**Background**

A builder of machine tools and transfer lines needs an AC servo motor for its horizontal feed axes. The motor bolts to the machine by its front flange and drives a coupling or a belt pulley. An amplifier in the cabinet feeds it and reads the shaft's angle. About 6,000 motors are needed a year.

**Goals**

- Give 5 kW: 15.8 N m continuously at 3,000 rpm, 47.6 N m at peak, and run at up to 5,000 rpm.
- Hold the rated torque in still air of 40 °C, without a fan.
- Carry 1,176 N across the shaft at its tip and 392 N along it, either way, with a bearing life of at least 20,000 h at 3,000 rpm.
- Report the angle in 20 bits, absolute within one turn, without a battery.
- Keep out dust and water to IP67, the shaft opening excepted. Coolant and oil mist reach the front.

**Constraints**

- Mounting face: 130 mm square, pilot 110 h7 and 6 mm high, four 9 mm holes on a 145 mm circle. M8 bolts go in from the motor's side.
- Shaft: plain, 28 h6 for 55 mm, its tip 63 mm before the mounting face.
- Room: at most 310 mm behind the mounting face. The body stays within the flange's square. Labels apart, only the connectors and what carries them may rise above it, to 130 mm over the shaft's axis.
- Mass: at most 18.5 kg.
- Amplifier: three phases at 400 V, 14 A steadily and 42 A at peak. It supplies the angle sensor with 5 V ± 5 % and reads it over an RS-485 pair.
- Existing cables: power plug for a MIL-DTL-5015 shell 22 receptacle with four pins; signal plug for a ten-pin CM10 receptacle. Both plug in from above.
- The axes are horizontal, so no holding brake is wanted.

**Design reasoning**

## What the torque and the flange leave open

The M8 bolts sit on a radius of 72.5 mm and must be reached from behind. A 13 mm bolt head leaves 3 mm to a round body of 126 mm. That fixes the frame: a 130 mm square with notched corners on a 126 mm tube. With a bore of 110 mm the tube keeps a wall of about 8 mm, so the stator is 110 mm across.

With a stator bore of 57 mm and a stack of 165 mm, rated torque asks for a shear in the air gap of 15.8 / (2π × 0.0285² × 0.165) = 19 kPa. A 100 mm stack would fit more easily, but needs 31 kPa. For the same amplifier current it needs 1.65 times the turns in the same slots, so 2.7 times the heat in each cubic centimetre of copper. Without a fan, I take the long stack.

## Main choices

| Question | Chosen | Alternative | Why it loses |
|---|---|---|---|
| Slots and poles | 12 and 10, one coil on each tooth | 9 and 8 | each phase's coils lie on one side, so the rotor is pulled sideways |
| | | 30 and 10, overlapping coils | 30 cogging steps a turn against 60, and coils that cross at the ends |
| Stator core | closed rings, needle-wound | twelve segments | 5,652 sheets a motor against 471; it would fill the slots better |
| Frame | aluminium extrusion | die-casting | 3° of inside draft over 212 mm is 22 mm on the bore |
| | | steel | frame 7 kg instead of 2.4, so the motor weighs about 21 kg |
| Encoder | unit with its own bearings | disc on the motor shaft, board on the bracket | at 85 K of warming the housing outgrows the shaft by 236 × 11.9×10⁻⁶ × 85 = 0.24 mm, out of a 0.6 mm reading gap |

## Winding for 14 A and 400 V

Each coil has 34 turns of 1.25 mm wire. Two neighbours in series and two such pairs in parallel make a phase, so 68 turns count. With 1.9 mWb a pole and a winding factor of 0.933 this gives 77 V between lines at 1,000 rpm, or 1.27 N m per ampere.

- Rated: 15.8 / 1.27 = 12.4 A. Each wire carries 6.2 A, which is 5.1 A/mm².
- Peak: 47.6 / 1.27 = 37.5 A of the 42 A, which leaves 11 % for saturation.
- At 5,000 rpm the motor generates 385 V with its magnets at 100 °C, and about 420 V when cold. Against 400 V the amplifier must then weaken the field, and little torque is left.
- If a whole pole's flux passed one tooth of 8.5 × 165 mm, it would carry 1.35 T.

The needle needs 2.6 mm free down each slot, so copper fills only about 40 %. Laminate strips later fill that way between coils of different phases.

The winding is estimated at 125 °C. Phenolic laminate is commonly rated to about 120 °C, so strips of it would be past their rating, where a breakdown shorts two phases. PET film, at 130 °C, would leave the slot liners only 5 K. The strips are therefore epoxy glass laminate G11, rated for 155 °C, and the liners aramid paper, rated for 220 °C. That leaves 155 − 125 = 30 K at the strips; the heat test must still confirm the winding's temperature.

Twelve coils have 24 ends. Six pairs are wound through, which leaves twelve ends to join. They go to four copper bars on edge behind the coils: U, V, W and the star point. Each wire is laid into an open fork and fused there. The rear bearing's hub sits inside these rings, which saves length.

## Rotor at 5,000 rpm

Forty NdFeB magnets, 3.5 mm thick, sit on a ten-sided laminated core. A 0.3 mm glass band holds them. A magnet of 13.5 g at 25.7 mm radius pulls with 95 N; ten in a row put 95 × 10 / 2π = 151 N into a band section of 0.3 × 41 mm, or 12 MPa, where glass tape in epoxy bears several hundred. The gap to the stator is 0.6 mm. A brass ring at each end gives metal to drill for balance.

## Shaft, bearings and the way in

The load at the tip acts 78.5 mm before the front bearing's middle, and the bearings are 208.5 mm apart. The front one carries 1,176 × 287 / 208.5 = 1,620 N and the rear one 443 N. A 6306 with a rating of 26.7 kN lasts (26.7 / 1.62)³ × 10⁶ / (60 × 3,000) = 24,900 h. Along the shaft, 392 N and the rear washer's 90 N come to 0.30 of that load. In a C3 bearing they would shorten its life only from about 0.33, so the margin is thin: with the factors for normal clearance the load is 0.56 × 1,620 + 1.92 × 482 = 1,830 N and the life 17,300 h.

Bending is highest in the grinding relief at the front bearing's shoulder, 29.4 mm across: 89 N m gives 36 MPa, or 108 with a notch factor of three, against about 250 for C45 in rotating bending.

The front bearing is fixed. The rear 6204 slides against a wave washer, because housing and shaft differ by 0.21 mm over the bearing distance at 85 K. An O-ring in its seat stops the outer ring from creeping.

The front bearing is 72 mm across and cannot pass the 57 mm stator bore. The finished rotor therefore enters from the front, through a 65 mm bore in the flange, and a separate cover clamps the bearing. The cover stands 0.2 mm clear of the flange so that it bears on the outer ring.

## Holding the stator in a hot frame

The frame is shrunk on with 0.1 mm of grip. Aluminium outgrows steel by 0.0013 mm per kelvin over 110 mm, so rated heat leaves little or none of that. Retaining compound bonds the seat, and a 4 mm spring pin in a notch takes the torque: 47.6 / 0.055 = 865 N, against 5.6 kN in single shear.

Four M5 hold frame to flange on a radius of 66 mm. Peak torque asks for 720 N there; four screws at 6 kN and a friction of 0.15 give 3.6 kN.

## Reading 20 bits beside a hot motor

The encoder's hub is drawn into a 1:10 taper in the shaft by an M4 screw; an M5 in the same hole jacks it out. A 0.3 mm steel leaf keeps the base from turning and yields in the other directions. The glass disc has 256 lines, so 20 bits ask for 4,096 steps a line from the interpolator. Three nonius tracks make the angle absolute without a battery. The encoder is estimated at 99 °C and its JST GH plugs are rated to 85 °C, so they must give way to a hotter-rated series.

## Pieces and processes at 6,000 a year

| Pieces | Material | Process | What it asks of the shape |
|---|---|---|---|
| Frame | aluminium 6063-T6 | extruded, bored, honed | one section; 13 fins on each of three faces, flat top for the box |
| Front flange, bearing cover, rear bracket, encoder cover, connector box, encoder base | aluminium A380 | die-cast, machined at the fits | draft, cored pockets, 0.6 mm stock on machined faces |
| Stator and rotor sheets | M270-35A, M400-50A | progressive die, bonded | closed rings |
| End insulators, bus carrier | PPS-GF40 | injection moulded | open toward the die |
| Slot liners; phase separators | aramid paper; epoxy glass laminate G11 | die-cut and creased; sawn | flat blanks |
| Bus rings | copper | blanked, rolled | forks in one strip |
| Shaft; encoder hub | C45; stainless 303 | turned, ground; the shaft is hardened under its seal in between | wheel reliefs |
| Balance rings | brass C360 | turned | plain rings |
| Encoder leaf | stainless 301 | blanked | flat |
| Gaskets; lead grommet | FKM | die-cut; moulded | flat; parted under its flange |
| Encoder board | FR4 | etched, reflowed | a notch for the lamp's leads |
| Shaft sleeve; labels | NBR; PET | sawn from hose; die-cut | plain outlines |

Bearings, magnets, seals, receptacles, disc and lamp are bought.

## Leads, seals and earth

Three 2.5 mm² leads run from the power receptacle through a grommet in the frame to the bus rings. Loops in the box let the receptacle lift off for soldering. Five wires with a latched plug join the signal receptacle to the encoder board. O-rings close the round joints. The two flat gaskets lie in recesses, 2 mm in 1.5, so bare metal meets bare metal for the earth. A lip seal runs on the shaft at 7.9 m/s at top speed, which asks for a hardened surface there: the shaft is induction-hardened to 55 HRC under the seal, then ground.

## Assembly and service

Wind, connect and varnish the stator; shrink the frame on and pin it; fit flange, rotor, bearing cover and rear bracket; then the box, the encoder and its cover. The rotor is locked by direct current and its angle stored.

For service the encoder comes off first. With the bearing cover removed and the encoder still on, the rotor can slide 0.9 mm before the leaf's screw heads meet the bracket.

## Check against the brief

| Target | Verdict |
|---|---|
| 15.8 N m at 3,000 rpm within 14 A | met by calculation, 12.4 A, with 1.6 A left for friction and iron loss |
| 47.6 N m at peak within 42 A | to be tested; saturation may use the 11 %, so the flux at 42 A must be worked out first |
| 5,000 rpm | to be tested; a cold motor needs its field weakened, which the buyer must confirm for the amplifier; otherwise fewer turns |
| Rated torque at 40 °C without a fan | to be tested; estimate 310 W of loss and a winding at 125 °C, 30 K below the separators' rating; the share that the machine must take through the flange is still to be worked out |
| Shaft loads for 20,000 h | not shown: 24,900 h by fatigue only if fits and heat leave C3 clearance, else a stronger bearing; that and the grease life are to be worked out, and grease life to be tested |
| 20 bits, absolute, on 5 V ± 5 % by RS-485 | not met until the encoder board's chips are placed and wired and its plugs changed for a hotter-rated series; then to be tested |
| IP67; coolant and oil mist at the front | to be tested, the FKM lip seal with the buyer's coolant |
| 310 mm behind the face; 130 mm above the axis | met, 273 and 114 mm |
| Body within the flange's square | met, 130 mm |
| 18.5 kg | met, 16.5 kg |
| Mounting, shaft | met: pilot 110 h7 × 6 mm, four 9 mm holes on 145 mm; 28 h6 × 55 mm, tip at 63 mm; no brake |
| Plugs | shells and pin counts met; insert 22-22 and both pin assignments to be asked of the buyer |

Weak spots, all still open:

- The bearing cover's ribs see an estimated 120 MPa against a yield of 160, so its screws need a set torque of 1.8 N m. A 30 % scatter in their grip makes it 156 MPa: the ribs must grow, or the grip be measured.
- The winding has no temperature sensor; the amplifier must work its heat out. If the buyer's can't, a sensor must go into the winding.
- The program draws the encoder board without its chips; their places and pin layouts must be checked against their data sheets before boards are ordered. Until the detector, the interpolator and the RS-485 driver are placed and wired, the encoder reads nothing.

design.py (build123d, millimetres) builds the pieces and their assembly, and ends with product, the parts list, where each made piece names the folder of its shop programs. Its other words: bodies: what moves as one, the first standing still; joins: how the copies of a body hold; joints: a tree, each at 0 in the pose drawn; flexible: thin and springy; cables: drawn only; order: each copy with the way it comes from, and how far; show: about six seconds of the product at work; stands: false if it is held, hung or bolted down; mounted: what a wall, door or bench holds; in_place: wound, tied or threaded where it sits; carries: the load of its use; yearly: how many are made in a year; spec: the ratings, loads, sizes and flows of such a product; drives: what moves each axis; tolerances: datums, sizes and fits that matter, by piece. Part 1 of 3:

FILE: design.py
"""AC servo motor: 130 mm flange, 5 kW at 3000 rpm, 400 V, 12 slots, 10 poles, optical encoder.

Round pieces are built about Z, which points along the shaft to the rear; their Y is up.
A station is a distance behind the mounting face. Turned outlines are lists of (diameter, z).
"""
import math

from build123d import *


# ---- Shop sizes
STOCK = 0.6  # left on cast faces that are machined
DRAFT, CORE_DRAFT = 1.5, 3  # outside and inside of die castings
BLEND_R = 0.8  # their inside corners
FIT, PRESS = 0.03, 0.04  # play of a register and grip of a press fit, on the diameter
LEAD_IN = 0.5
EDGE_BREAK = 0.3  # of cut edges that a hand meets
PITCH = {2.5: 0.45, 3: 0.5, 4: 0.7, 5: 0.8}
CLEAR = {2.5: 2.9, 3: 3.4, 4: 4.5, 5: 5.5}
CORD, GROOVE_W, GROOVE_DEPTH = 1.5, 2, 1.15  # O-rings, squeezed 23 %
GASKET_T, GASKET_GAP, GASKET_PLAY = 2, 1.5, 0.4  # as cut, depth of the recess, and room to spread in it

# ---- Front flange: 130 square, pilot 110 h7, four M8 bolts on a 145 circle
SIDE, CORNER_D = 130, 165
AXIS_Z = SIDE / 2
PILOT_D, PILOT_H = 110, 6
MOUNT_PCD, MOUNT_D = 145, 9
FLANGE_T, EAR_T, PLATE_T, EAR_D, EAR_NECK, LUG_D = 15, 12, 6, 19, 14, 13.2
RECESS_D, RECESS_Z = 103, 2.2  # takes the bearing cover
COUNTERBORE_D, COUNTERBORE_DEPTH = 10, 7
FRONT_HUB_D, FRONT_HUB_END, FRONT_HUB_BEVEL, ROTOR_PASS_D = 79, 28, 2.2, 65  # the bevel keeps 3 from the coils
WEB_Z, FLANGE_RIBS, RIB_T = 6, 9, 3
TRENCH_D, TRENCH_Z = 121.4, 5  # cores out the rim from behind

# ---- Frame
FRAME_L, FLAT_W, TUBE_D = 212, 77, 126
FRAME_END = FLANGE_T + FRAME_L
FIN_PITCH, FIN_GAP = 6.25, 4.2
FIN_DEPTHS = (2.7, 3, 4, 6, 4, 4)  # from the middle outward; the last two lie over the screws
TOP_GROOVES, TOP_GROOVE_W, TOP_GROOVE_DEPTH = (30.2, 35), 2.4, 1.5
RIPPLE_R, RIPPLE_DEPTH, RIPPLE_PITCH, RIPPLES = 0.55, 0.25, 1.4, 8  # fine ribbing of the corners
EXTRUDED_D, STOP_D, STOP_RELIEF_D, STOP_RELIEF_W = 107, 109, 110.6, 3  # the stator's seat runs out in a relief at its stop
REGISTER_D, SPIGOT_L, SPIGOT_BORE = 112, 6, 105
REGISTER_DEPTH = SPIGOT_L + 0.5
FRAME_SCREW_OUT, FRAME_SCREW_ACROSS, FRAME_TAP = 57.5, 33, 10
LEAD_X, LEAD_D = 212.5, 15  # way of the phase leads
PIN_X, PIN_D, PIN_L, PIN_WALL, PIN_SUNK = 183, 4, 12, 0.8, 0.3  # keys the stator, under the connector box

# ---- Bearing cover
COVER_D, COVER_LIP_D, COVER_LIP_T, COVER_NOSE_BORE = 102, 31, 1.5, 62
COVER_T = PILOT_H + RECESS_Z - 0.2  # stands clear of the flange, so that it clamps the bearing
COVER_PCD, COVER_ANGLES, COVER_BOSS_D, COVER_SINK_D, COVER_SINK = 90, (30, 150, 270), 12, 8, 4.5
WELL_D, WELL_DEPTH = 47, 2.5  # sunk round the shaft, inside the hub
POCKETS, POCKET_R0, POCKET_R1, POCKET_CORNER = 12, 26.5, 47.5, 1.4
SPOKE_ROOT, SPOKE_TIP, SCREW_SPOKE = 4.2, 2.2, 4.5  # the ribs taper from hub to rim; those that carry a screw are stouter
POCKET_DEPTH, SCREW_POCKET_DEPTH = 5.5, 3.5  # a thicker floor beside the screws, which take 1.8 N m, or 2.2 kN: 120 MPa in their ribs
RING_RIB_R, RING_RIB_T, RING_RIB_ANGLES = 38.5, 2.4, (45, 255)
EJECTOR_R, EJECTOR_D, EJECTOR_SUNK, EJECTOR_ANGLES = 38, 6, 0.5, (15, 75, 135, 165, 225, 285)  # round pads in the pockets, for the die's ejector pins

# ---- Bearings (bore, outside, width) and their fittings
FRONT_BEARING, REAR_BEARING, SEAL = (30, 72, 19), (20, 47, 14), (30, 45, 5)  # 1176 N at the tip is 1620 N on the 6306: 25,000 h at 3000 rpm
FRONT_BEARING_X, REAR_BEARING_X = 6, 217
FRONT_SHOULDER_X = FRONT_BEARING_X + FRONT_BEARING[2]
BEARING_GRIP, BEARING_PLAY = 0.007, 0.01  # the middles of k5 on the shaft and of H6 in the rear seat
FRONT_SEAT_D, REAR_SEAT_D = FRONT_BEARING[0] + BEARING_GRIP, REAR_BEARING[0] + BEARING_GRIP
CLIP = (28.6, 1.5, 3.5, 2)  # DIN 471 30 x 1.5: groove, thickness, width, holes
CLIP_PLAY = 0.1
WAVE = (46.6, 39.2, 0.6, 2.2)  # outside, bore, thickness, fitted height; 3.9 high when free
CREEP_RING_Z = 6  # an O-ring in the rear seat keeps the sliding ring from creeping round

# ---- Stator: a bonded stack of rings, with a needle-wound coil on each of its twelve teeth
TEETH, STATOR_D, STATOR_BORE = 12, 110, 57
STACK_X, SHEET, SHEETS = 41, 0.35, 471
STACK_L = SHEETS * SHEET
STACK_END = STACK_X + STACK_L
SECTOR = math.tan(math.pi / TEETH)
TOOTH_W, YOKE_X, SLOT_R = 8.5, 47.3, 0.5
NECK_X, TIP_W, TIP_SLOPE = 31, 12.2, 30
TIP_X = NECK_X - (TIP_W - TOOTH_W) / 2 * math.tan(math.radians(TIP_SLOPE))
NOTCH_W, NOTCH_DEPTH, NOTCHES = PIN_D, 2.5, 3  # behind the teeth: they index the stack for winding and set its insulators; the top one takes the pin
SHRINK = 0.1  # over the frame's bore, which goes on at 150 C. Rated heat takes 0.09 of it, so a retaining compound for 200 C bonds the seat, and the pin takes the torque
NEEDLE_WAY = 2.6  # left free down the middle of each slot, for a flat winding needle of 2.2
SEPARATOR_T, SEPARATOR_R0, SEPARATOR_R1, SEPARATOR_OUT = 2.5, 30, 48, 9.5  # between the coils of two phases
LINER_T, LINER_BEND_R, LINER_CUFF, LINER_LIP = 0.25, 0.3, 3, 2.4  # the cuff stands out of the stack at each end; the lips lie on the teeth's tips
WIRE_D = 1.35  # over the enamel; the layers have 11, 11, 8 and 4 turns
COIL_X0, COIL_X1 = NECK_X + LINER_T + 0.05, YOKE_X - LINER_T
SADDLE_R = 1.5
SADDLE_H = LINER_CUFF + SADDLE_R
CHEEK_T, OUTER_CHEEK_H, INNER_CHEEK = 2, 12.7, (28.9, 8.5)  # inner: its face toward the rotor, and height
KEY_END, KEY_L, KEY_T = 54.2, 3, 1.5  # set the insulator in the stack's notches
PEG_D, PEG_H, PEG_AT = 1.6, 2, (YOKE_X + CHEEK_T / 2, 8.5)
TOOTH_ANGLES = [90 + k * 360 / TEETH for k in range(TEETH)]

# ---- Connection ring: copper bars on edge, with a fork for each wire that stands clear for the fusing tongs
BUS_PITCH, BUS_T, BUS_H, BUS_PLAY = 3.2, 1, 2.5, 0.3
BUS_R = {bus: 43 - k * BUS_PITCH for k, bus in enumerate(("star", "U", "V", "W"))}
BUS_FROM = {"star": 180, "U": 240, "V": 60, "W": 0}  # the forks follow counter-clockwise from here
LEAD_ACROSS, GROMMET_ACROSS = {"U": -6, "V": 12, "W": 5}, {"U": -3, "V": 3, "W": 0}
FORK_H, FORK_FLOOR, FORK_PRONG, COIL_SLOT, LEAD_SLOT = 7, 4.4, 1.2, 1.4, 2.2
# The six pairs of coils are alike, the second wound against the first. Each other pair is fed from its far end,
# so that the teeth run -V +V +W -W -U +U +V -V -W +W +U -U; a phase is two opposite pairs in parallel.
COIL_BUS = ["star", "V", "W", "star", "star", "U", "V", "star", "star", "W", "U", "star"]
CARRIER_X, CARRIER_R, CARRIER_T, CARRIER_WALL_H = STACK_END + OUTER_CHEEK_H, 51.5, 1.5, 4.3
NOTCH_R, WIRE_NOTCH_W, LEAD_NOTCH_W = 45.4, 2.4, 25  # open at the rim: the wires are laid in, not threaded
BUS_X = CARRIER_X + CARRIER_T

# ---- Rotor
POLES, MAGNET_ROWS, MAGNET_W, MAGNET_T = 10, 4, 13.4, 3.5
CORE_SHEET, CORE_SHEETS = 0.5, 330
CORE_L = CORE_SHEETS * CORE_SHEET
MAGNET_L, CORE_END = CORE_L / MAGNET_ROWS, STACK_X + CORE_L
ROTOR_D, BAND_T, CORE_D, CORE_BORE = 55.8, 0.3, 51.8, 32
MAGNET_R = ROTOR_D / 2 - BAND_T
BALANCE_D, BALANCE_T = 54, 6

# ---- Shaft: end 28 h6 x 55
SHAFT_D, SHAFT_OUT, SHAFT_USABLE = 28, 63, 55
COLLAR_D, REAR_COLLAR_D, SHAFT_END = 37, 25, 232
TAPER_D, TAPER, TAPER_DEPTH, TAPER_CENTRE_D, TAPER_TAP = 9, 0.1, 10.5, 10.5, 10.5  # 1:10 socket for the encoder
CENTRE_D, CENTRE_DRILL, CENTRE_DEPTH = 6, 2.5, 6  # 60 degree centre hole
RELIEF_W, RELIEF_DEPTH = 2, 0.3  # run-out of the grinding wheel at each bearing's shoulder
SLEEVE_D, SLEEVE_L, SLEEVE_X, SLEEVE_GRIP = 32, 14.5, -25, 0.7

# ---- Rear bracket and encoder cover
BRACKET_T, SEAT_Z, SEAT_D = 7, 10, 86
SEAT_X = FRAME_END + SEAT_Z
BRACKET_WALL, REAR_HUB_D, BRACKET_HOLE = 3, 55, 32
BRACKET_RIBS = (15, 45, 135, 165, 195, 225, 315, 345)  # between the forks of the bus rings
REAR_HUB_Z = REAR_BEARING_X - 1 - FRAME_END
WAVE_SEAT_Z = REAR_BEARING_X + REAR_BEARING[2] + WAVE[3] - FRAME_END
COLLAR_OD, COLLAR_BORE, COLLAR_H = 75, 68, 5.5  # centres the encoder cover
CAP_D, CAP_H, CAP_WALL, CAP_FOOT_T = 80.5, 36, 2.8, 4
CAP_PCD, CAP_EAR_D, CAP_TAP = 100, 9, 7.5
BOSS_W, BOSS_ACROSS, BOSS_Z, BOSS_TOP = 21, -20, 24.5, 42.8
BOSS_HOLE, BOSS_SEAL_D, BOSS_TAP = 13, 16, 5.3

# ---- Encoder: it runs on bearings of its own, rides on the shaft's taper, and is kept from turning by a leaf
POST_H, POST_D, POST_AT, POST_TAP = 3, 7, (-12, 26.5), 6.5  # on the bracket
LEAF_X, LEAF_D, LEAF_T, LEAF_HOLE = SEAT_X + POST_H, 65, 0.3, 29
LEAF_ARM, LEAF_SLOT, LEAF_EYE, LEAF_INNER_L, LEAF_OUTER_L = 2, 1.2, 6.5, 18, 24
BASE_X, BOARD_X, DISC_X = LEAF_X + LEAF_T, 254, 251.5  # leaves 0.6 between disc and detector
BASE_D, BASE_H, BASE_WALL, BASE_FLOOR, PAD_H, PAD_D, PAD_TOP, PAD_R = 50, BOARD_X - BASE_X, 2.2, 3.7, 1.2, 6, 7, 19
SMALL_BEARING, SMALL_BEARING_X, SMALL_GRIP, BOND = (10, 19, 5), 235, 0.004, 0.02
SMALL_CLIP, SMALL_WAVE = (9.6, 1, 1.6, 1.5), (18.7, 15, 0.2, 1.5)  # DIN 471 10 x 1; 2.4 high when free
SMALL_BEARING_2_X = SMALL_BEARING_X + SMALL_BEARING[2] + SMALL_WAVE[3]
LIP_X, LIP_D, LIP_T, BASE_HUB_D = SMALL_BEARING_2_X + SMALL_BEARING[2], 16.5, 1.5, 25
BOARD_D, BOARD_T, BOARD_HOLE, BOARD_PCD, BOARD_ANGLES, BOARD_BOSS_D = 50, 1.6, 10, 43, (90, 205, 325), 6
DOWEL_D, DOWEL_HOLE, DOWEL_L, DOWEL_DEPTH, DOWEL_ANGLES, DOWEL_PLAY = 2.5, 2.49, 6, 4, (145, 300), 0.05  # set the detector over its tracks
TRACK_R, LAMP_D, LAMP_H, LAMP_Z, LAMP_BOSS_H = 14.5, 6, 7.5, 2.7, 7.7
LAMP_NOTCH = (4, 5.5)  # the lamp's leads come round the board's edge
DISC_D, DISC_BORE, DISC_T, DISC_PLAY = 33, 12, 1, 0.1  # room to true it on the running hub, to 0.002, before its glue is cured
HUB_X, HUB_END, HUB_STEP, HUB_SHOULDER_D, HUB_FLANGE_D, HUB_FLANGE_T = 223, 253, 0.8, 12.4, 20, 2
HUB_BORE, JACK_TAP, TAPER_GRIP = 5.2, 6, 0.012  # the M4 screw draws the taper in until it holds 7 N m; an M5 in its place jacks it out
SOCKET_W, SOCKET_H, PLUG_H, SOCKET_PITCH = 4.25, 4.1, 7.3, 1.25  # JST GH
HARNESS_WAYS, HARNESS_AT, LAMP_WAYS, LAMP_AT = 5, (10, 13), 2, (9, -12)

# ---- Connector box, receptacles and labels
BOX_X, BOX_L, BOX_W, BOX_SKIRT, BOX_H, BOX_TOP, BOX_R = 199, 57, 50, 10.3, 27, 41.5, 2.5
BOX_SHIFT = -1.5  # the foot lies a little ahead of the top
BOX_WALL, BOX_HOLE, BOX_RIB, BOX_PIN_D, BOX_TAP = 3, 32, 7, 3.6, 6.5
FOOT_RECESS, TOP_RECESS_D = (BOX_L - 2, BOX_W - 2, 3.2), 38.4  # the gaskets lie in these, so that bare metal meets bare metal
POWER_GASKET_BORE = 33.2  # leaves it room to spread inward
POWER_Z = SIDE + BOX_H
POWER_FLANGE, POWER_FLANGE_T, POWER_HOLES, POWER_THREAD, POWER_TOP = 41.3, 3.2, 31.75, 34.925, 114  # MIL-DTL-5015 shell 22
POWER_PIN_D, POWER_PIN_PITCH, POWER_CUP = 3.6, 9.8, 11
TAPE_W, TAPE_T = 14.5, 0.25
EARTH_Y, EARTH_TAP, TERMINAL_T, LOCK_WASHER = 16, 7, 1.6, (7.6, 4.1, 0.9)
LOOPS = {  # the leads' slack, from the middle of the box's foot: the receptacle lifts off for soldering
    "U": [(-17.5, 7.5, 3.5), (-25, -5, 4.5), (-17, -10, 16.5), (-2.5, 1, 17)],
    "V": [(-4, 2.5, 5), (-9.5, 12, 2.5), (-4.5, 20, 9.5), (6.5, 14.5, 13.5)],
    "W": [(-7, -3, 4.5), (-11.5, 11.5, 5), (-2.5, 18, 15.5), (8.5, 6.5, 18)],
    "earth": [(-10, -8.5, 6.5), (-7, -18, 3.5), (3, -19, 3.5), (7.5, -10.5, 3)],
}
GROMMET_BORE, GROMMET_L, GROMMET_FLANGE = 11, 8.5, (17.5, 1.5)
SIGNAL_FLANGE, SIGNAL_FLANGE_T, SIGNAL_HOLES, SIGNAL_D, SIGNAL_H = 20, 1.5, 15, 15.6, 9.5  # CM10 receptacle
SIGNAL_PIN_D, SIGNAL_CUP = 1, 9
SIGNAL_PINS = [(x * 2.4, y * 2.4) for y, row in ((1, (-1, 0, 1)), (0, (-1.5, -0.5, 0.5, 1.5)), (-1, (-1, 0, 1))) for x in row]
LABEL_T, NAMEPLATE, WARNING, VOLTAGE = 0.15, (36, 27), (42, 20), (26, 12)
NAMEPLATE_X, WARNING_X = 108.5, 55

UP = (Align.CENTER, Align.CENTER, Align.MIN)
DOWN = (Align.CENTER, Align.CENTER, Align.MAX)


def polar(radius, angle):
    return radius * math.cos(math.radians(angle)), radius * math.sin(math.radians(angle))


def square(pitch):
    return [(x * pitch / 2, y * pitch / 2) for x, y in ((1, 1), (-1, 1), (-1, -1), (1, -1))]


def lean(depth, angle=CORE_DRAFT):
    """What a drafted diameter gains over a depth."""
    return 2 * depth * math.tan(math.radians(angle))


MOUNT_HOLES = [polar(MOUNT_PCD / 2, a) for a in range(45, 360, 90)]
FRONT_SCREWS = [(FRAME_SCREW_OUT, FRAME_SCREW_ACROSS), (-FRAME_SCREW_ACROSS, FRAME_SCREW_OUT), (-FRAME_SCREW_OUT, -FRAME_SCREW_ACROSS), (FRAME_SCREW_ACROSS, -FRAME_SCREW_OUT)]
REAR_SCREWS = [place for x, y in FRONT_SCREWS for place in ((x, y), (y, x))]
COVER_SCREWS = [polar(COVER_PCD / 2, a) for a in COVER_ANGLES]
CAP_SCREWS = [polar(CAP_PCD / 2, a) for a in range(45, 360, 90)]
POSTS = [(way * POST_AT[0], way * POST_AT[1]) for way in (1, -1)]
PADS = [polar(PAD_R, a) for a in (0, 180)]
DOWELS = [polar(BOARD_PCD / 2, a) for a in DOWEL_ANGLES]
BOARD_SCREWS = [polar(BOARD_PCD / 2, a) for a in BOARD_ANGLES]


# ---- Features that many pieces share
def turned(outline, mode=Mode.ADD, radius=0):
    """Revolves a closed outline about Z; radius rounds its corners off the axis."""
    with BuildSketch(Plane.XZ) as half:
        Polygon(*[(d / 2, z) for d, z in outline], align=None)
        if radius:
            fillet([v for v in half.vertices() if v.X > 0.01], radius)
    revolve(half.sketch, Axis.Z, mode=mode)


def turn_off(outline, clear_z):
    """Removes all between an open outline and the plane clear_z."""
    turned([(outline[0][0], clear_z), *outline, (outline[-1][0], clear_z)], Mode.SUBTRACT)


def spigot(d, root, tip):
    """A register's outline from its root, with a 20 degree lead-in for the O-ring."""
    return [(d - FIT, root), (d - FIT, tip - math.copysign(1.1, tip - root)), (d - FIT - 0.8, tip)]


def groove(root_d, z, width):
    """A square groove from z upward."""
    turned([(root_d, z), (root_d + 4, z), (root_d + 4, z + width), (root_d, z + width)], Mode.SUBTRACT)


def drill_depth(size, thread):
    return thread + 3 * PITCH[size]


def tapped(size, thread):
    """A blind tapped hole, down from each current location."""
    core = size - PITCH[size]
    Cylinder(size / 2, thread, align=DOWN, mode=Mode.SUBTRACT)
    Cylinder(core / 2, drill_depth(size, thread), align=DOWN, mode=Mode.SUBTRACT)
    with Locations((0, 0, -drill_depth(size, thread))):
        Cone(0, core / 2, 0.3 * core, align=DOWN, mode=Mode.SUBTRACT)


def drafted(sketch, z0, z1, angle=DRAFT, mode=Mode.ADD):
    """Extrudes each face of a sketch from z0 to z1, narrowing on the way."""
    root, bodies = Plane(origin=(0, 0, z0), z_dir=(0, 0, z1 - z0)), []
    for face in sketch.faces():
        with BuildPart() as body:
            extrude(Pos(0, 0, z0) * face, abs(z1 - z0), dir=root.z_dir)
            draft([side for side in body.faces() if abs(side.normal_at().Z) < 0.5], root, angle)
        bodies.append(body.part)
    add(bodies, mode=mode)


def blend(part, radius=BLEND_R, within=SIDE):
    """Rounds the inside corners of a casting or a moulding, out to a distance from its axis."""
    normals = {}
    for face in part.faces():
        for edge in face.edges():
            normals.setdefault(edge, []).append(face.normal_at(edge @ 0.5))
    sharp = {edge: n[0] - n[1] for edge, n in normals.items() if len(n) == 2 and n[0].dot(n[1]) < 0.8}
    fillet([edge for edge, way in sharp.items() if math.hypot((edge @ 0.5).X, (edge @ 0.5).Y) < within and part.is_inside(edge @ 0.5 + way * 0.02)], radius)


def ring(outside, bore, length):
    with BuildPart() as piece:
        with BuildSketch():
            Circle(outside / 2)
            Circle(bore / 2, mode=Mode.SUBTRACT)
        extrude(amount=length)
    return piece.part


def cross_outline():
    """The body's outline: a square, notched at the corners for the mounting bolts."""
    with BuildSketch() as cross:
        Rectangle(SIDE, FLAT_W)
        Rectangle(FLAT_W, SIDE)
        Circle(TUBE_D / 2)
        fillet([v for v in cross.vertices() if math.hypot(v.X, v.Y) < TUBE_D / 2 + 0.1], 2)
        fillet([v for v in cross.vertices() if max(abs(v.X), abs(v.Y)) > SIDE / 2 - 0.1], 1)
    return cross.sketch


def eared(d, pcd, ear_d, count, start):
    """A round foot with screw ears."""
    with BuildSketch() as foot:
        Circle(d / 2)
        with PolarLocations(pcd / 4, count, start):
            SlotCenterToCenter(pcd / 2, ear_d)
        fillet([v for v in foot.vertices() if abs(math.hypot(v.X, v.Y) - d / 2) < 0.01], 2)
    return foot.sketch


def ribs(d0, d1, angles):
    with BuildSketch() as spokes:
        with Locations([Rot(0, 0, a) * Pos((d0 + d1) / 4, 0) for a in angles]):
            Rectangle((d1 - d0) / 2, RIB_T + 0.6)
    return spokes.sketch


# ---- Frame
def frame_section():
    grooves = [(way * (k + 0.5) * FIN_PITCH, depth) for k, depth in enumerate(FIN_DEPTHS) for way in (1, -1)]
    walls = [SIDE / 2 - 1.8 - k * RIPPLE_PITCH for k in range(RIPPLES + 1)]
    sunk = RIPPLE_R - RIPPLE_DEPTH
    step = math.degrees(RIPPLE_PITCH / (TUBE_D / 2)) * 1.25
    with BuildSketch() as section:
        add(cross_outline())
        with PolarLocations(SIDE / 2, 3, 180, 270):
            for across, depth in grooves:
                with Locations((0, across)):
                    SlotOverall(2 * depth, FIN_GAP, mode=Mode.SUBTRACT)
        with Locations([(way * x, SIDE / 2) for x in TOP_GROOVES for way in (1, -1)]):
            RectangleRounded(TOP_GROOVE_W, 2 * TOP_GROOVE_DEPTH, 0.8, mode=Mode.SUBTRACT)
        tips = [v for v in section.vertices() if max(abs(v.X), abs(v.Y)) > SIDE / 2 - 0.01 and min(abs(v.X), abs(v.Y)) < FLAT_W / 2 - 1.5]
        fillet(tips, 0.5)
        with PolarLocations(0, 4):
            with Locations([(out, way * (FLAT_W / 2 + sunk)) for out in walls for way in (1, -1)]):
                Circle(RIPPLE_R, mode=Mode.SUBTRACT)
            with Locations([polar(TUBE_D / 2 + sunk, 45 + (k - (RIPPLES - 1) / 2) * step) for k in range(RIPPLES)]):
                Circle(RIPPLE_R, mode=Mode.SUBTRACT)
        Circle(EXTRUDED_D / 2, mode=Mode.SUBTRACT)
    return section.sketch


STOP_Z = STACK_X - FLANGE_T
FRAME_FRONT_BORE = [(REGISTER_D + 0.8, 0), (REGISTER_D, 1.1), (REGISTER_D, REGISTER_DEPTH), (STOP_D, REGISTER_DEPTH), (STOP_D, STOP_Z)]
FRAME_REAR_BORE = [(REGISTER_D + 0.8, FRAME_L), (REGISTER_D, FRAME_L - 1.1), (REGISTER_D, FRAME_L - REGISTER_DEPTH), (STATOR_D + 1, FRAME_L - REGISTER_DEPTH), (STATOR_D, FRAME_L - REGISTER_DEPTH - 1), (STATOR_D, STOP_Z)]
FRAME_BOX_SCREWS = [(x, BOX_X - FLANGE_T + z) for x, z in square(POWER_HOLES)]  # across and along the top


def make_frame():
    with BuildPart() as frame:
        extrude(frame_section(), FRAME_L, dir=(0, 0, 1))
        turn_off([*FRAME_FRONT_BORE, (0, STOP_Z)], -1)
        turn_off([*FRAME_REAR_BORE, (0, STOP_Z)], FRAME_L + 1)
        with Locations((0, 0, STOP_Z)):
            Cylinder(STOP_RELIEF_D / 2, STOP_RELIEF_W, align=UP, mode=Mode.SUBTRACT)
        with Locations([Location((x, y, 0), (180, 0, 0)) for x, y in FRONT_SCREWS] + [Pos(x, y, FRAME_L) for x, y in REAR_SCREWS]):
            tapped(5, FRAME_TAP)
        with Locations([Location((x, SIDE / 2, z), (-90, 0, 0)) for x, z in FRAME_BOX_SCREWS]):
            tapped(3, BOX_TAP)
        with Locations(Location((EARTH_Y, SIDE / 2, BOX_X - FLANGE_T), (-90, 0, 0))):
            tapped(4, EARTH_TAP)
        with Locations(Location((0, SIDE / 2, LEAD_X - FLANGE_T), (-90, 0, 0))):
            Cylinder(LEAD_D / 2, (SIDE - STATOR_D) / 2 + 2, align=DOWN, mode=Mode.SUBTRACT)
        with Locations(Location((0, SIDE / 2, PIN_X - FLANGE_T), (-90, 0, 0))):
            Cylinder(PIN_D / 2, PIN_L, align=DOWN, mode=Mode.SUBTRACT)
    return frame.part


# ---- Front flange and bearing cover
FLANGE_FACE = [(CORNER_D + 2, 0), (PILOT_D, 0), (PILOT_D, LEAD_IN - PILOT_H), (PILOT_D - 2 * LEAD_IN, -PILOT_H)]
FLANGE_BORE = [(RECESS_D + 0.6, -PILOT_H), (RECESS_D, 0.3 - PILOT_H), (RECESS_D, RECESS_Z), (FRONT_BEARING[1] + 0.8, RECESS_Z), (FRONT_BEARING[1], RECESS_Z + 1.1),
               (FRONT_BEARING[1], FRONT_SHOULDER_X), (ROTOR_PASS_D, FRONT_SHOULDER_X)]
FLANGE_PASS = [(ROTOR_PASS_D, FRONT_SHOULDER_X - 1), (ROTOR_PASS_D, FRONT_HUB_END)]
FLANGE_BACK = [(CORNER_D + 2, FLANGE_T), *spigot(REGISTER_D, FLANGE_T, FLANGE_T + SPIGOT_L), (SPIGOT_BORE - 2, FLANGE_T + SPIGOT_L)]
FRONT_GROOVE_Z = FLANGE_T + 1.8
FLANGE_TAP = 8


def plate_outline():
    with BuildSketch() as plate:
        Rectangle(SIDE, SIDE)
        Circle(CORNER_D / 2, mode=Mode.INTERSECT)
        fillet(plate.vertices(), 8)
    return plate.sketch


def front_flange_casting():
    spigot_end, skin = FLANGE_T + SPIGOT_L + STOCK, 2 * STOCK
    with BuildSketch() as ears:
        with Locations(MOUNT_HOLES):
            Circle(EAR_D / 2)
        with PolarLocations(MOUNT_PCD / 2 - EAR_D / 2, 4, 45):
            Rectangle(EAR_D, EAR_NECK)
        fillet([v for v in ears.vertices() if TUBE_D / 2 < math.hypot(v.X, v.Y) < MOUNT_PCD / 2 - 4], 1.2)
    with BuildSketch() as lugs:  # the wall swells round the counterbores
        with Locations(REAR_SCREWS):
            Circle(LUG_D / 2)
    with BuildSketch() as pockets:  # core the corners that have no screw
        with PolarLocations(0, 4):
            with Locations((FRAME_SCREW_OUT + 0.5, 2.5 - FRAME_SCREW_ACROSS)):
                SlotOverall(10.5, 4.5, 80)
    with BuildSketch() as bosses:  # of the bearing cover's screws; they run into the hub
        with PolarLocations(COVER_PCD / 2 - 4, len(COVER_ANGLES), COVER_ANGLES[0]):
            SlotCenterToCenter(8, 10)
    with BuildPart() as casting:
        drafted(plate_outline(), -STOCK, PLATE_T)
        drafted(cross_outline(), -STOCK, FLANGE_T + STOCK)
        drafted(ears.sketch, PLATE_T, EAR_T)
        drafted(lugs.sketch, PLATE_T, EAR_T - 1)
        turned([(0, -PILOT_H - STOCK), (PILOT_D + skin, -PILOT_H - STOCK), (PILOT_D + skin + lean(PILOT_H), -STOCK), (0, -STOCK)])
        with Locations((0, 0, FLANGE_T)):
            Cylinder(REGISTER_D / 2 + 2, SPIGOT_L + STOCK, align=UP)
        turned([(REGISTER_D + skin - lean(3), spigot_end + 3), (REGISTER_D + skin + lean(spigot_end - TRENCH_Z), TRENCH_Z), (TRENCH_D - lean(FLANGE_T - TRENCH_Z), TRENCH_Z), (TRENCH_D + lean(10), spigot_end + 3)], Mode.SUBTRACT, 1)
        turned([(0, WEB_Z), (SPIGOT_BORE - lean(spigot_end - WEB_Z), WEB_Z), (SPIGOT_BORE, spigot_end), (SPIGOT_BORE + lean(5), spigot_end + 5), (0, spigot_end + 5)], Mode.SUBTRACT, 1.5)
        turned([(0, WEB_Z), (FRONT_HUB_D + lean(FRONT_HUB_END - WEB_Z, DRAFT), WEB_Z), (FRONT_HUB_D, FRONT_HUB_END - FRONT_HUB_BEVEL),
                (FRONT_HUB_D - 2 * FRONT_HUB_BEVEL, FRONT_HUB_END), (0, FRONT_HUB_END)])
        drafted(ribs(FRONT_BEARING[1] + 2, SPIGOT_BORE + 2, range(COVER_ANGLES[0], 360, 360 // FLANGE_RIBS)), WEB_Z - 1, FLANGE_T, CORE_DRAFT)
        drafted(bosses.sketch, WEB_Z - 1, FLANGE_T + 1, CORE_DRAFT + 1)
        recess, seat = RECESS_D - skin, FRONT_BEARING[1] - skin
        turn_off([(recess, -PILOT_H - STOCK), (recess - lean(PILOT_H + RECESS_Z), RECESS_Z - STOCK), (seat, RECESS_Z - STOCK), (seat - lean(20, 2), FRONT_SHOULDER_X - STOCK),
                  (ROTOR_PASS_D - skin - lean(3.6), FRONT_SHOULDER_X - STOCK), (ROTOR_PASS_D - skin, FRONT_HUB_END), (0, FRONT_HUB_END)], -PILOT_H - 1)
        with Locations([(x, y, -STOCK) for x, y in MOUNT_HOLES]):  # cored, then drilled
            Cone((MOUNT_D - 0.5 - lean(EAR_T)) / 2, (MOUNT_D - 0.5) / 2, EAR_T + STOCK, align=UP, mode=Mode.SUBTRACT)
        with Locations([(x, y, -STOCK) for x, y in FRONT_SCREWS]):
            Cone((COUNTERBORE_D - 1) / 2, (COUNTERBORE_D - 1 - lean(COUNTERBORE_DEPTH)) / 2, COUNTERBORE_DEPTH, align=UP, mode=Mode.SUBTRACT)
        with Locations([(x, y, COUNTERBORE_DEPTH - STOCK) for x, y in FRONT_SCREWS]):
            Cone(1.9, 2.4, FLANGE_T - COUNTERBORE_DEPTH + skin, align=UP, mode=Mode.SUBTRACT)
        drafted(pockets.sketch, FLANGE_T + STOCK, TRENCH_Z, CORE_DRAFT, Mode.SUBTRACT)
        blend(casting.part, within=PILOT_D / 2 + 2)
    return casting.part


def make_front_flange():
    with BuildPart() as flange:
        add(front_flange_casting())
        turn_off([*FLANGE_FACE, *FLANGE_BORE, FLANGE_PASS[1], (0, FRONT_HUB_END)], -PILOT_H - 2)
        turn_off(FLANGE_BACK, FRONT_HUB_END)
        groove(REGISTER_D - 2 * GROOVE_DEPTH, FRONT_GROOVE_Z, GROOVE_W)
        with Locations(Rot(180, 0, 0)):
            with Locations([(x, -y) for x, y in MOUNT_HOLES]):
                Hole(MOUNT_D / 2)
            with Locations([(x, -y) for x, y in FRONT_SCREWS]):
                CounterBoreHole(CLEAR[5] / 2, COUNTERBORE_D / 2, COUNTERBORE_DEPTH)
            with Locations([(x, -y, -RECESS_Z) for x, y in COVER_SCREWS]):
                tapped(4, FLANGE_TAP)
        mounting_face = flange.faces().filter_by(Plane.XY).filter_by_position(Axis.Z, -0.01, 0.01)[0]
        chamfer([edge for edge in mounting_face.edges() if (edge @ 0.5).length > PILOT_D / 2 + 1], EDGE_BREAK)
    return flange.part


COVER_NOSE_Z = PILOT_H + FRONT_BEARING_X  # z = 0 is the cover's face
NOSE_GROOVE_Z = COVER_NOSE_Z - 1 - GROOVE_W
SEAL_Z = WELL_DEPTH + COVER_LIP_T
COVER_BACK = [(COVER_D + 3, COVER_T), (FRONT_BEARING[1] - FIT, COVER_T), (FRONT_BEARING[1] - FIT, COVER_NOSE_Z - LEAD_IN), (FRONT_BEARING[1] - FIT - 2 * LEAD_IN, COVER_NOSE_Z)]
COVER_BORE = [(COVER_NOSE_BORE, COVER_NOSE_Z), (COVER_NOSE_BORE, COVER_NOSE_Z - 1.5), (SEAL[1] + 0.8, COVER_NOSE_Z - 1.5), (SEAL[1], COVER_NOSE_Z - 2.6), (SEAL[1], SEAL_Z), (COVER_LIP_D, SEAL_Z), (COVER_LIP_D, WELL_DEPTH - 1)]


def cover_pockets():
    """Wedges between tapered ribs. The screws' bosses cut into six of them, and a ring rib parts two of these."""
    with BuildSketch() as pockets:
        Circle(POCKET_R1)
        Circle(POCKET_R0, mode=Mode.SUBTRACT)
        with PolarLocations(0, POCKETS):
            Polygon((POCKET_R0 - 1, -SPOKE_ROOT / 2), (POCKET_R1 + 1, -SPOKE_TIP / 2), (POCKET_R1 + 1, SPOKE_TIP / 2), (POCKET_R0 - 1, SPOKE_ROOT / 2), align=None, mode=Mode.SUBTRACT)
        with PolarLocations(COVER_PCD / 4, len(COVER_ANGLES), COVER_ANGLES[0]):
            Rectangle(COVER_PCD / 2, SCREW_SPOKE, mode=Mode.SUBTRACT)
        with Locations(COVER_SCREWS):
            Circle(COVER_BOSS_D / 2, mode=Mode.SUBTRACT)
        for angle in RING_RIB_ANGLES:
            SlotArc(Edge.make_circle(RING_RIB_R, start_angle=angle - 180 / POCKETS, end_angle=angle + 180 / POCKETS), RING_RIB_T, mode=Mode.SUBTRACT)
        fillet(pockets.vertices(), POCKET_CORNER)
    return pockets.sketch


def bearing_cover_casting():
    skin, back, nose = 2 * STOCK, COVER_T + STOCK, COVER_NOSE_Z + STOCK
    seat, lip = SEAL[1] - skin, COVER_LIP_D - skin
    with BuildPart() as casting:
        turned([(lip, WELL_DEPTH), (WELL_D - lean(WELL_DEPTH, 6), WELL_DEPTH), (WELL_D, 0), (COVER_D - lean(back, DRAFT), 0), (COVER_D, back),
                (FRONT_BEARING[1] + skin + lean(nose - back), back), (FRONT_BEARING[1] + skin, nose), (COVER_NOSE_BORE - skin, nose), (COVER_NOSE_BORE - skin - lean(1.5), nose - 1.5),
                (seat, nose - 1.5), (seat - lean(9), SEAL_Z + STOCK), (lip - lean(4), SEAL_Z + STOCK)])
        for pocket in cover_pockets().faces():
            by_screw = any(pocket.distance_to(screw) < COVER_BOSS_D for screw in COVER_SCREWS)
            drafted(pocket, 0, SCREW_POCKET_DEPTH if by_screw else POCKET_DEPTH, CORE_DRAFT + 1, Mode.SUBTRACT)
        with Locations([(*polar(EJECTOR_R, a), EJECTOR_SUNK) for a in EJECTOR_ANGLES]):
            Cone(EJECTOR_D / 2, (EJECTOR_D + lean(POCKET_DEPTH, CORE_DRAFT + 1)) / 2, POCKET_DEPTH, align=UP)
        with Locations(COVER_SCREWS):
            Cone((COVER_SINK_D - 1) / 2, (COVER_SINK_D - 1.6) / 2, COVER_SINK - STOCK, align=UP, mode=Mode.SUBTRACT)
        blend(casting.part)
    return casting.part


def make_bearing_cover():
    with BuildPart() as cover:
        add(bearing_cover_casting())
        turn_off([*COVER_BACK, *COVER_BORE, (0, WELL_DEPTH - 1)], COVER_NOSE_Z + 2)
        groove(FRONT_BEARING[1] - 2 * GROOVE_DEPTH, NOSE_GROOVE_Z, GROOVE_W)
        with Locations([Location((x, y, 0), (180, 0, 0)) for x, y in COVER_SCREWS]):
            CounterBoreHole(CLEAR[4] / 2, COVER_SINK_D / 2, COVER_SINK)
    return cover.part


# ---- Rear bracket (z = 0 is the frame's end) and encoder cover (z = 0 is its seat)
BRACKET_FRONT = [(CORNER_D - 8, 0), *spigot(REGISTER_D, 0, -SPIGOT_L), (SPIGOT_BORE - 2, -SPIGOT_L)]
REAR_BORE_D = REAR_BEARING[1] + BEARING_PLAY
BRACKET_BORE = [(REAR_BORE_D + 2 * LEAD_IN, REAR_HUB_Z), (REAR_BORE_D, REAR_HUB_Z + LEAD_IN), (REAR_BORE_D, WAVE_SEAT_Z), (BRACKET_HOLE, WAVE_SEAT_Z), (BRACKET_HOLE, SEAT_Z + 1)]
BRACKET_SEAT = [(CAP_PCD + CAP_EAR_D + 4, SEAT_Z), *spigot(COLLAR_OD, SEAT_Z, SEAT_Z + COLLAR_H), (COLLAR_BORE - 1, SEAT_Z + COLLAR_H)]
REAR_GROOVE_Z, CAP_GROOVE_Z, CREEP_GROOVE_Z, POST_Z = -1.8 - GROOVE_W, SEAT_Z + 1.6, REAR_BEARING_X - FRAME_END + CREEP_RING_Z, SEAT_Z + POST_H
CREEP_GROOVE_D = REAR_BEARING[1] + 2 * (GROOVE_DEPTH + 0.1)  # a light squeeze, so that the ring still slides


def rear_bracket_casting():
    skin, tip, floor, collar = 2 * STOCK, -SPIGOT_L - STOCK, BRACKET_T - BRACKET_WALL, SEAT_Z + COLLAR_H + STOCK
    hub_root, seat = REAR_HUB_D + lean(WAVE_SEAT_Z - REAR_HUB_Z), REAR_BEARING[1] - skin
    with BuildPart() as casting:
        drafted(cross_outline(), -STOCK, BRACKET_T)
        drafted(eared(SEAT_D, CAP_PCD, CAP_EAR_D, 4, 45), BRACKET_T, SEAT_Z + STOCK, CORE_DRAFT)
        turned([(0, tip), (REGISTER_D + skin, tip), (REGISTER_D + skin + lean(SPIGOT_L), -STOCK), (0, -STOCK)])
        turned([(0, SEAT_Z), (COLLAR_OD + skin + lean(COLLAR_H), SEAT_Z), (COLLAR_OD + skin, collar), (0, collar)])
        turned([(0, SEAT_Z), (COLLAR_BORE, SEAT_Z), (COLLAR_BORE + lean(COLLAR_H + STOCK, 4), collar), (0, collar)], Mode.SUBTRACT)
        with Locations([(x, y, SEAT_Z) for x, y in POSTS]):
            Cone((POST_D - 0.4) / 2, (POST_D - 1) / 2, POST_H + STOCK, align=UP)
        turned([(0, tip - 5), (SPIGOT_BORE + lean(5), tip - 5), (SPIGOT_BORE - lean(floor - tip), floor), (SEAT_D - 4, floor), (SEAT_D - 9, WAVE_SEAT_Z), (0, WAVE_SEAT_Z)], Mode.SUBTRACT, 1.5)
        turned([(0, REAR_HUB_Z), (REAR_HUB_D, REAR_HUB_Z), (hub_root, WAVE_SEAT_Z - 1), (hub_root + 2, WAVE_SEAT_Z), (0, WAVE_SEAT_Z)])
        drafted(ribs(REAR_HUB_D - 2, SPIGOT_BORE + 2, BRACKET_RIBS), WAVE_SEAT_Z + 0.5, -1, CORE_DRAFT)
        for places, end in ((CAP_SCREWS, -2.4), (POSTS, 3)):
            with Locations([(x, y, end) for x, y in places]):
                Cone(3.9, 4.5, WAVE_SEAT_Z + 0.6 - end, align=UP)
        turn_off([(seat, REAR_HUB_Z), (seat - lean(17, 2), WAVE_SEAT_Z - STOCK), (BRACKET_HOLE - skin - lean(5), WAVE_SEAT_Z - STOCK), (BRACKET_HOLE - skin, SEAT_Z), (0, SEAT_Z)], REAR_HUB_Z - 1)
        with Locations([(x, y, -STOCK) for x, y in REAR_SCREWS]):  # cored, then drilled
            Cone(1.9, 2.35, BRACKET_T + STOCK, align=UP, mode=Mode.SUBTRACT)
        with Locations([(x, y, SEAT_Z + STOCK) for x, y in CAP_SCREWS]):
            Cone(1.25, 1.58, CAP_TAP, align=DOWN, mode=Mode.SUBTRACT)
        blend(casting.part)
    return casting.part


def make_rear_bracket():
    with BuildPart() as bracket:
        add(rear_bracket_casting())
        turn_off(BRACKET_FRONT, REAR_HUB_Z)
        turn_off([*BRACKET_BORE, (0, SEAT_Z + 1)], REAR_HUB_Z - 1)
        turn_off(BRACKET_SEAT, SEAT_Z + COLLAR_H + 2)
        with Locations((0, 0, CREEP_GROOVE_Z)):
            Cylinder(CREEP_GROOVE_D / 2, GROOVE_W, align=UP, mode=Mode.SUBTRACT)
        groove(REGISTER_D - 2 * GROOVE_DEPTH, REAR_GROOVE_Z, GROOVE_W)
        groove(COLLAR_OD - 2 * GROOVE_DEPTH, CAP_GROOVE_Z, GROOVE_W)
        with Locations(REAR_SCREWS):
            Hole(CLEAR[5] / 2)
        with Locations([(x, y, SEAT_Z) for x, y in CAP_SCREWS]):
            tapped(4, CAP_TAP)
        with Locations([(x, y, POST_Z) for x, y in POSTS]):
            Cylinder(POST_D / 2, 2 * STOCK, align=UP, mode=Mode.SUBTRACT)
            tapped(3, POST_TAP)
    return bracket.part


CAP_BORE = [(COLLAR_OD + 0.8, 0), (COLLAR_OD, 1.1), (COLLAR_OD, COLLAR_H + 0.5), (COLLAR_OD - 3, COLLAR_H + 0.5)]
CAP_ROOM_D, CAP_ROOF = COLLAR_OD - 0.8, CAP_H - CAP_WALL
CAP_ROOM = [(0, -3), (CAP_ROOM_D, -3), (CAP_ROOM_D - lean(CAP_ROOF + 3, 1.7), CAP_ROOF), (0, CAP_ROOF)]
BOSS_FACE = Plane(origin=(BOSS_ACROSS, BOSS_TOP, BOSS_Z), x_dir=(1, 0, 0), z_dir=(0, 1, 0))
BOSS_FOOT = 22  # the boss runs into the drum above this height


def encoder_cover_casting():
    with BuildPart() as casting:
        with Locations((0, 0, CAP_FOOT_T)):
            Cone(CAP_D / 2, (CAP_D - lean(CAP_H - CAP_FOOT_T, 1)) / 2, CAP_H - CAP_FOOT_T, align=UP)
        fillet(casting.edges().sort_by(Axis.Z)[-1], 2)
        drafted(eared(SEAT_D, CAP_PCD, CAP_EAR_D, 4, 45), -STOCK, CAP_FOOT_T, CORE_DRAFT)
        with BuildSketch(BOSS_FACE.offset(STOCK)):
            RectangleRounded(BOSS_W, BOSS_W, 1.5)
        with BuildSketch(BOSS_FACE.offset(BOSS_FOOT - BOSS_TOP)):
            RectangleRounded(BOSS_W + lean(BOSS_TOP - BOSS_FOOT, DRAFT), BOSS_W + lean(BOSS_TOP - BOSS_FOOT, DRAFT), 2)
        loft()
        turned(CAP_ROOM, Mode.SUBTRACT, 1.5)
        with Locations(BOSS_FACE.offset(STOCK)):
            Cone((BOSS_HOLE - lean(BOSS_TOP - BOSS_FOOT, 2.3)) / 2, BOSS_HOLE / 2, BOSS_TOP - BOSS_FOOT + STOCK, align=DOWN, mode=Mode.SUBTRACT)
        blend(casting.part)
    return casting.part


def make_encoder_cover():
    with BuildPart() as cover:
        add(encoder_cover_casting())
        turn_off([(CAP_PCD + 2 * CAP_EAR_D, 0), *CAP_BORE], -2)
        with Locations(BOSS_FACE):
            Box(BOSS_W + 1, BOSS_W + 1, 2 * STOCK, align=UP, mode=Mode.SUBTRACT)
            Cylinder(BOSS_SEAL_D / 2, GROOVE_DEPTH, align=DOWN, mode=Mode.SUBTRACT)
            with Locations(square(SIGNAL_HOLES)):
                tapped(2.5, BOSS_TAP)
        with Locations(CAP_SCREWS):
            Hole(CLEAR[4] / 2)
    return cover.part


# ---- Connector box (x along the motor, z up)
def box_shape(wall, z0, z1):
    """The outside, or with a wall the room inside: a skirt and a truncated pyramid."""
    slim, part = lean(BOX_SKIRT, DRAFT + 0.5 * wall), (z1 - BOX_SKIRT) / (BOX_H - BOX_SKIRT)
    foot = (BOX_L - 2 * wall, BOX_W - 2 * wall)
    knee = [size - slim for size in foot]
    top = [size + part * (BOX_TOP - 2 * wall - size) for size in knee]
    with BuildPart() as shape:
        for x, z, size in ((BOX_SHIFT, z0, foot), (BOX_SHIFT, BOX_SKIRT, knee), (BOX_SHIFT * (1 - part), z1, top)):
            with BuildSketch(Plane(origin=(x, 0, z))):
                RectangleRounded(*size, BOX_R - wall / 3)
        loft(ruled=True)
    return shape.part


def connector_box_casting():
    roof = BOX_H - BOX_WALL
    with BuildSketch() as columns:  # each screw runs in a rib of the side wall
        with Locations([(x, y + math.copysign(BOX_RIB, y)) for x, y in square(POWER_HOLES)]):
            SlotCenterToCenter(2 * BOX_RIB, BOX_RIB + 1.6, 90)
    with BuildSketch() as corners:  # filled where the end wall leans in to the rib
        with Locations(square(POWER_HOLES + 2 * BOX_RIB)):
            Rectangle(2 * BOX_RIB, 3 * BOX_RIB + 0.6)
    with BuildPart() as room:
        add(box_shape(BOX_WALL, -STOCK, roof))
        drafted(columns.sketch, roof, -STOCK, 2, Mode.SUBTRACT)
        drafted(corners.sketch, roof, BOX_SKIRT + 4, 2, Mode.SUBTRACT)
    with BuildPart() as casting:
        add(box_shape(0, -STOCK, BOX_H + STOCK))
        add(room.part, mode=Mode.SUBTRACT)
        with Locations((0, 0, roof)):
            Cone(BOX_HOLE / 2, (BOX_HOLE + lean(BOX_WALL + STOCK, 5)) / 2, BOX_WALL + STOCK, align=UP, mode=Mode.SUBTRACT)
        with Locations([(x, y, BOX_H / 2) for x, y in square(POWER_HOLES)]):  # the screws' holes are cored from both ends
            Cone(BOX_PIN_D / 2, (BOX_PIN_D + lean(BOX_H / 2, 2.3)) / 2, BOX_H / 2 + STOCK, align=UP, mode=Mode.SUBTRACT)
            Cone((BOX_PIN_D + lean(BOX_H / 2, 2.3)) / 2, BOX_PIN_D / 2, BOX_H / 2 + STOCK, align=DOWN, mode=Mode.SUBTRACT)
        blend(casting.part)
    return casting.part


def make_connector_box():
    with BuildPart() as box:
        add(connector_box_casting())
        split(bisect_by=Plane.XY, keep=Keep.TOP)
        split(bisect_by=Plane.XY.offset(BOX_H), keep=Keep.BOTTOM)
        with BuildSketch(Plane(origin=(BOX_SHIFT, 0, 0))):
            RectangleRounded(*FOOT_RECESS)
        extrude(amount=GASKET_GAP, mode=Mode.SUBTRACT)
        with Locations((0, 0, BOX_H)):
            Cylinder(TOP_RECESS_D / 2, GASKET_GAP, align=DOWN, mode=Mode.SUBTRACT)
    return box.part


def box_gasket_outline():
    length, width, band = FOOT_RECESS[0] - GASKET_PLAY, FOOT_RECESS[1] - GASKET_PLAY, 3.2
    window = POWER_HOLES - CLEAR[3] - 2 * band
    with BuildSketch() as gasket:
        with Locations((BOX_SHIFT, 0)):
            RectangleRounded(length, width, FOOT_RECESS[2])
            RectangleRounded(length - 2 * band, window, 2, mode=Mode.SUBTRACT)
        RectangleRounded(window, width - 2 * band, 2, mode=Mode.SUBTRACT)
        with Locations(square(POWER_HOLES)):
            Circle(CLEAR[3] / 2, mode=Mode.SUBTRACT)
    return gasket.sketch


def flange_outline(side, corner, bore, holes, hole_d):
    with BuildSketch() as flange:
        RectangleRounded(side, side, corner)
        Circle(bore / 2, mode=Mode.SUBTRACT)
        with Locations(square(holes)):
            Circle(hole_d / 2, mode=Mode.SUBTRACT)
    return flange.sketch


def flat(outline, thickness):
    with BuildPart() as piece:
        extrude(outline, thickness, dir=(0, 0, 1))
    return piece.part


def make_box_gasket():
    return flat(box_gasket_outline(), GASKET_T)


def make_power_gasket():
    return ring(TOP_RECESS_D - GASKET_PLAY, POWER_GASKET_BORE, GASKET_T)

def make_lead_grommet():
    flange_d, flange_t = GROMMET_FLANGE
    with BuildPart() as grommet:
        turned([(GROMMET_BORE, -GROMMET_L), (LEAD_D - 0.8, -GROMMET_L), (LEAD_D + 0.3, 1 - GROMMET_L), (LEAD_D + 0.3, 0), (flange_d, 0), (flange_d, flange_t), (GROMMET_BORE + 2, flange_t), (GROMMET_BORE, 0)])
    return grommet.part


def label(size, corner):
    with BuildSketch() as film:
        RectangleRounded(*size, corner)
    return flat(film.sketch, LABEL_T)


def make_nameplate():
    return label(NAMEPLATE, 1.5)


def make_warning_label():
    return label(WARNING, 1)


def make_voltage_label():
    with BuildSketch() as film:
        SlotOverall(*VOLTAGE)
    return flat(film.sketch, LABEL_T)


# ---- Stator (a tooth lies along X)
def across_slot(side):
    """A line on one tooth's side of a slot, then its mirror image back along the next tooth."""
    c, s = polar(1, 360 / TEETH)
    return [*side, (YOKE_X, YOKE_X * SECTOR), *[(c * x + s * y, s * x - c * y) for x, y in side[::-1]]]


def slot_outline():
    """The slot beside the tooth on X; its mouth runs on into the bore."""
    with BuildSketch() as slot:
        Polygon(*across_slot([(STATOR_BORE / 2 - 2, TIP_W / 2), (TIP_X, TIP_W / 2), (NECK_X, TOOTH_W / 2), (YOKE_X, TOOTH_W / 2)]), align=None)
        fillet([v for v in slot.vertices() if math.hypot(v.X, v.Y) > STATOR_BORE / 2], SLOT_R)
    return slot.sketch


def notch_outline():
    with BuildSketch() as notch:
        with Locations((STATOR_D / 2 - NOTCH_DEPTH, 0)):
            RectangleRounded(NOTCH_DEPTH + 2 * SLOT_R, NOTCH_W, SLOT_R, align=(Align.MIN, Align.CENTER))
    return notch.sketch


def make_stator_lamination():
    slot, notch = slot_outline(), notch_outline()
    with BuildPart() as lamination:
        with BuildSketch():
            Circle((STATOR_D + SHRINK) / 2)
            Circle(STATOR_BORE / 2, mode=Mode.SUBTRACT)
            with PolarLocations(0, TEETH):
                add(slot, mode=Mode.SUBTRACT)
            with PolarLocations(0, NOTCHES):
                add(notch, mode=Mode.SUBTRACT)
        extrude(amount=SHEET)
    return lamination.part


def liner_outline():
    """The liner's outer face: over one tooth's tip, along its flank and the yoke, and back to the next tooth's tip."""
    lip = polar(LINER_LIP, 90 + TIP_SLOPE)
    return across_slot([(NECK_X + lip[0], TOOTH_W / 2 + lip[1]), (NECK_X, TOOTH_W / 2), (YOKE_X, TOOTH_W / 2)])


def make_slot_liner():
    with BuildPart() as liner:
        with BuildSketch():
            with BuildLine():
                FilletPolyline(*liner_outline(), radius=LINER_BEND_R + LINER_T)
                offset(amount=LINER_T, side=Side.LEFT)
            make_face()
        extrude(amount=STACK_L / 2 + LINER_CUFF, both=True)
    return liner.part


def make_end_insulator():
    """A twelve-sided wall with a saddle on each tooth. It has the slots' outline, so that the liners' cuffs lie on it and the coils on the liners."""
    with BuildSketch() as cheek:
        RegularPolygon(YOKE_X + CHEEK_T, TEETH, major_radius=False, rotation=180 / TEETH)
        RegularPolygon(YOKE_X, TEETH, major_radius=False, rotation=180 / TEETH, mode=Mode.SUBTRACT)
    with BuildSketch() as nose:
        side = [(INNER_CHEEK[0], TIP_W / 2), (TIP_X, TIP_W / 2), (NECK_X, TOOTH_W / 2 + 0.1)]
        Polygon(*[(x, -y) for x, y in side], *side[::-1], align=None)
    with BuildSketch() as hollow:
        with Locations(((NECK_X + YOKE_X) / 2, 0)):
            RectangleRounded(YOKE_X - NECK_X - 1, TOOTH_W - 2 * CHEEK_T, 1)
    with BuildPart() as cap:
        with BuildSketch(Plane.YZ.offset(TIP_X)) as saddle:
            Rectangle(TOOTH_W, SADDLE_H, align=(Align.CENTER, Align.MIN))
            fillet(saddle.vertices().group_by(Axis.Y)[-1], SADDLE_R)
        extrude(amount=PEG_AT[0] - TIP_X)
        drafted(nose.sketch, 0, INNER_CHEEK[1], 0.5)
        drafted(hollow.sketch, 0, SADDLE_H - CHEEK_T, 2, Mode.SUBTRACT)
    with BuildPart() as insulator:
        drafted(cheek.sketch, 0, OUTER_CHEEK_H, 0.5)
        with PolarLocations(0, TEETH):
            add(cap.part)
            with Locations((*PEG_AT, OUTER_CHEEK_H)):
                Cone(PEG_D / 2, PEG_D / 2 - 0.15, PEG_H, align=UP)
        with PolarLocations(KEY_END, NOTCHES):
            Box(KEY_END - PEG_AT[0], NOTCH_W - 0.1, KEY_T, align=(Align.MAX, Align.CENTER, Align.MIN))
            Box(KEY_END - STATOR_D / 2 + NOTCH_DEPTH - SLOT_R, NOTCH_W - 0.1, KEY_L, align=(Align.MAX, Align.CENTER, Align.MAX))
    return insulator.part


def coil_build(x):
    """How thick the layers lie on the lined tooth at the distance x from the axis."""
    return x * SECTOR - NEEDLE_WAY / 2 / math.cos(math.pi / TEETH) - TOOTH_W / 2 - LINER_T


def make_coil():
    inside = TOOTH_W / 2 + LINER_T
    with BuildPart() as coil:
        with BuildSketch(Plane.YZ) as window:
            RectangleRounded(2 * inside, STACK_L + 2 * (SADDLE_H + LINER_T), SADDLE_R + LINER_T)
        with BuildSketch() as layers:
            Polygon((COIL_X0, inside), (COIL_X1, inside), *[(x, inside + coil_build(x)) for x in (COIL_X1, COIL_X0)], align=None)
            fillet(layers.vertices(), WIRE_D / 2)
        sweep(layers.sketch, window.sketch.wire())
    return coil.part


def make_phase_separator():
    """Pushed into the needle's way after winding."""
    with BuildPart() as separator:
        Box(SEPARATOR_R1 - SEPARATOR_R0, SEPARATOR_T, STACK_L + 2 * SEPARATOR_OUT)
    return separator.part


def forks(bus):
    """Angle and slot of each fork: one for each coil's end, and one for the phase's lead."""
    found = [(a, COIL_SLOT) for name, a in zip(COIL_BUS, TOOTH_ANGLES) if name == bus]
    if bus in LEAD_ACROSS:
        found.append((math.degrees(math.acos(LEAD_ACROSS[bus] / BUS_R[bus])), LEAD_SLOT))
    return sorted((BUS_FROM[bus] + (a - BUS_FROM[bus]) % 360, slot) for a, slot in found)


def fork_span(bus, angle, slot):
    half = math.degrees((slot / 2 + FORK_PRONG) / BUS_R[bus])
    return angle - half, angle + half


def bus_span(bus):
    return fork_span(bus, *forks(bus)[0])[0], fork_span(bus, *forks(bus)[-1])[1]


def curved(radius, width, z0, z1, start, end):
    """A curved wall about Z between two angles."""
    with BuildSketch(Plane.XZ.rotated((0, 0, start))) as section:
        with Locations((radius, z0)):
            Rectangle(width, z1 - z0, align=(Align.CENTER, Align.MIN))
    revolve(section.sketch, Axis.Z, end - start)
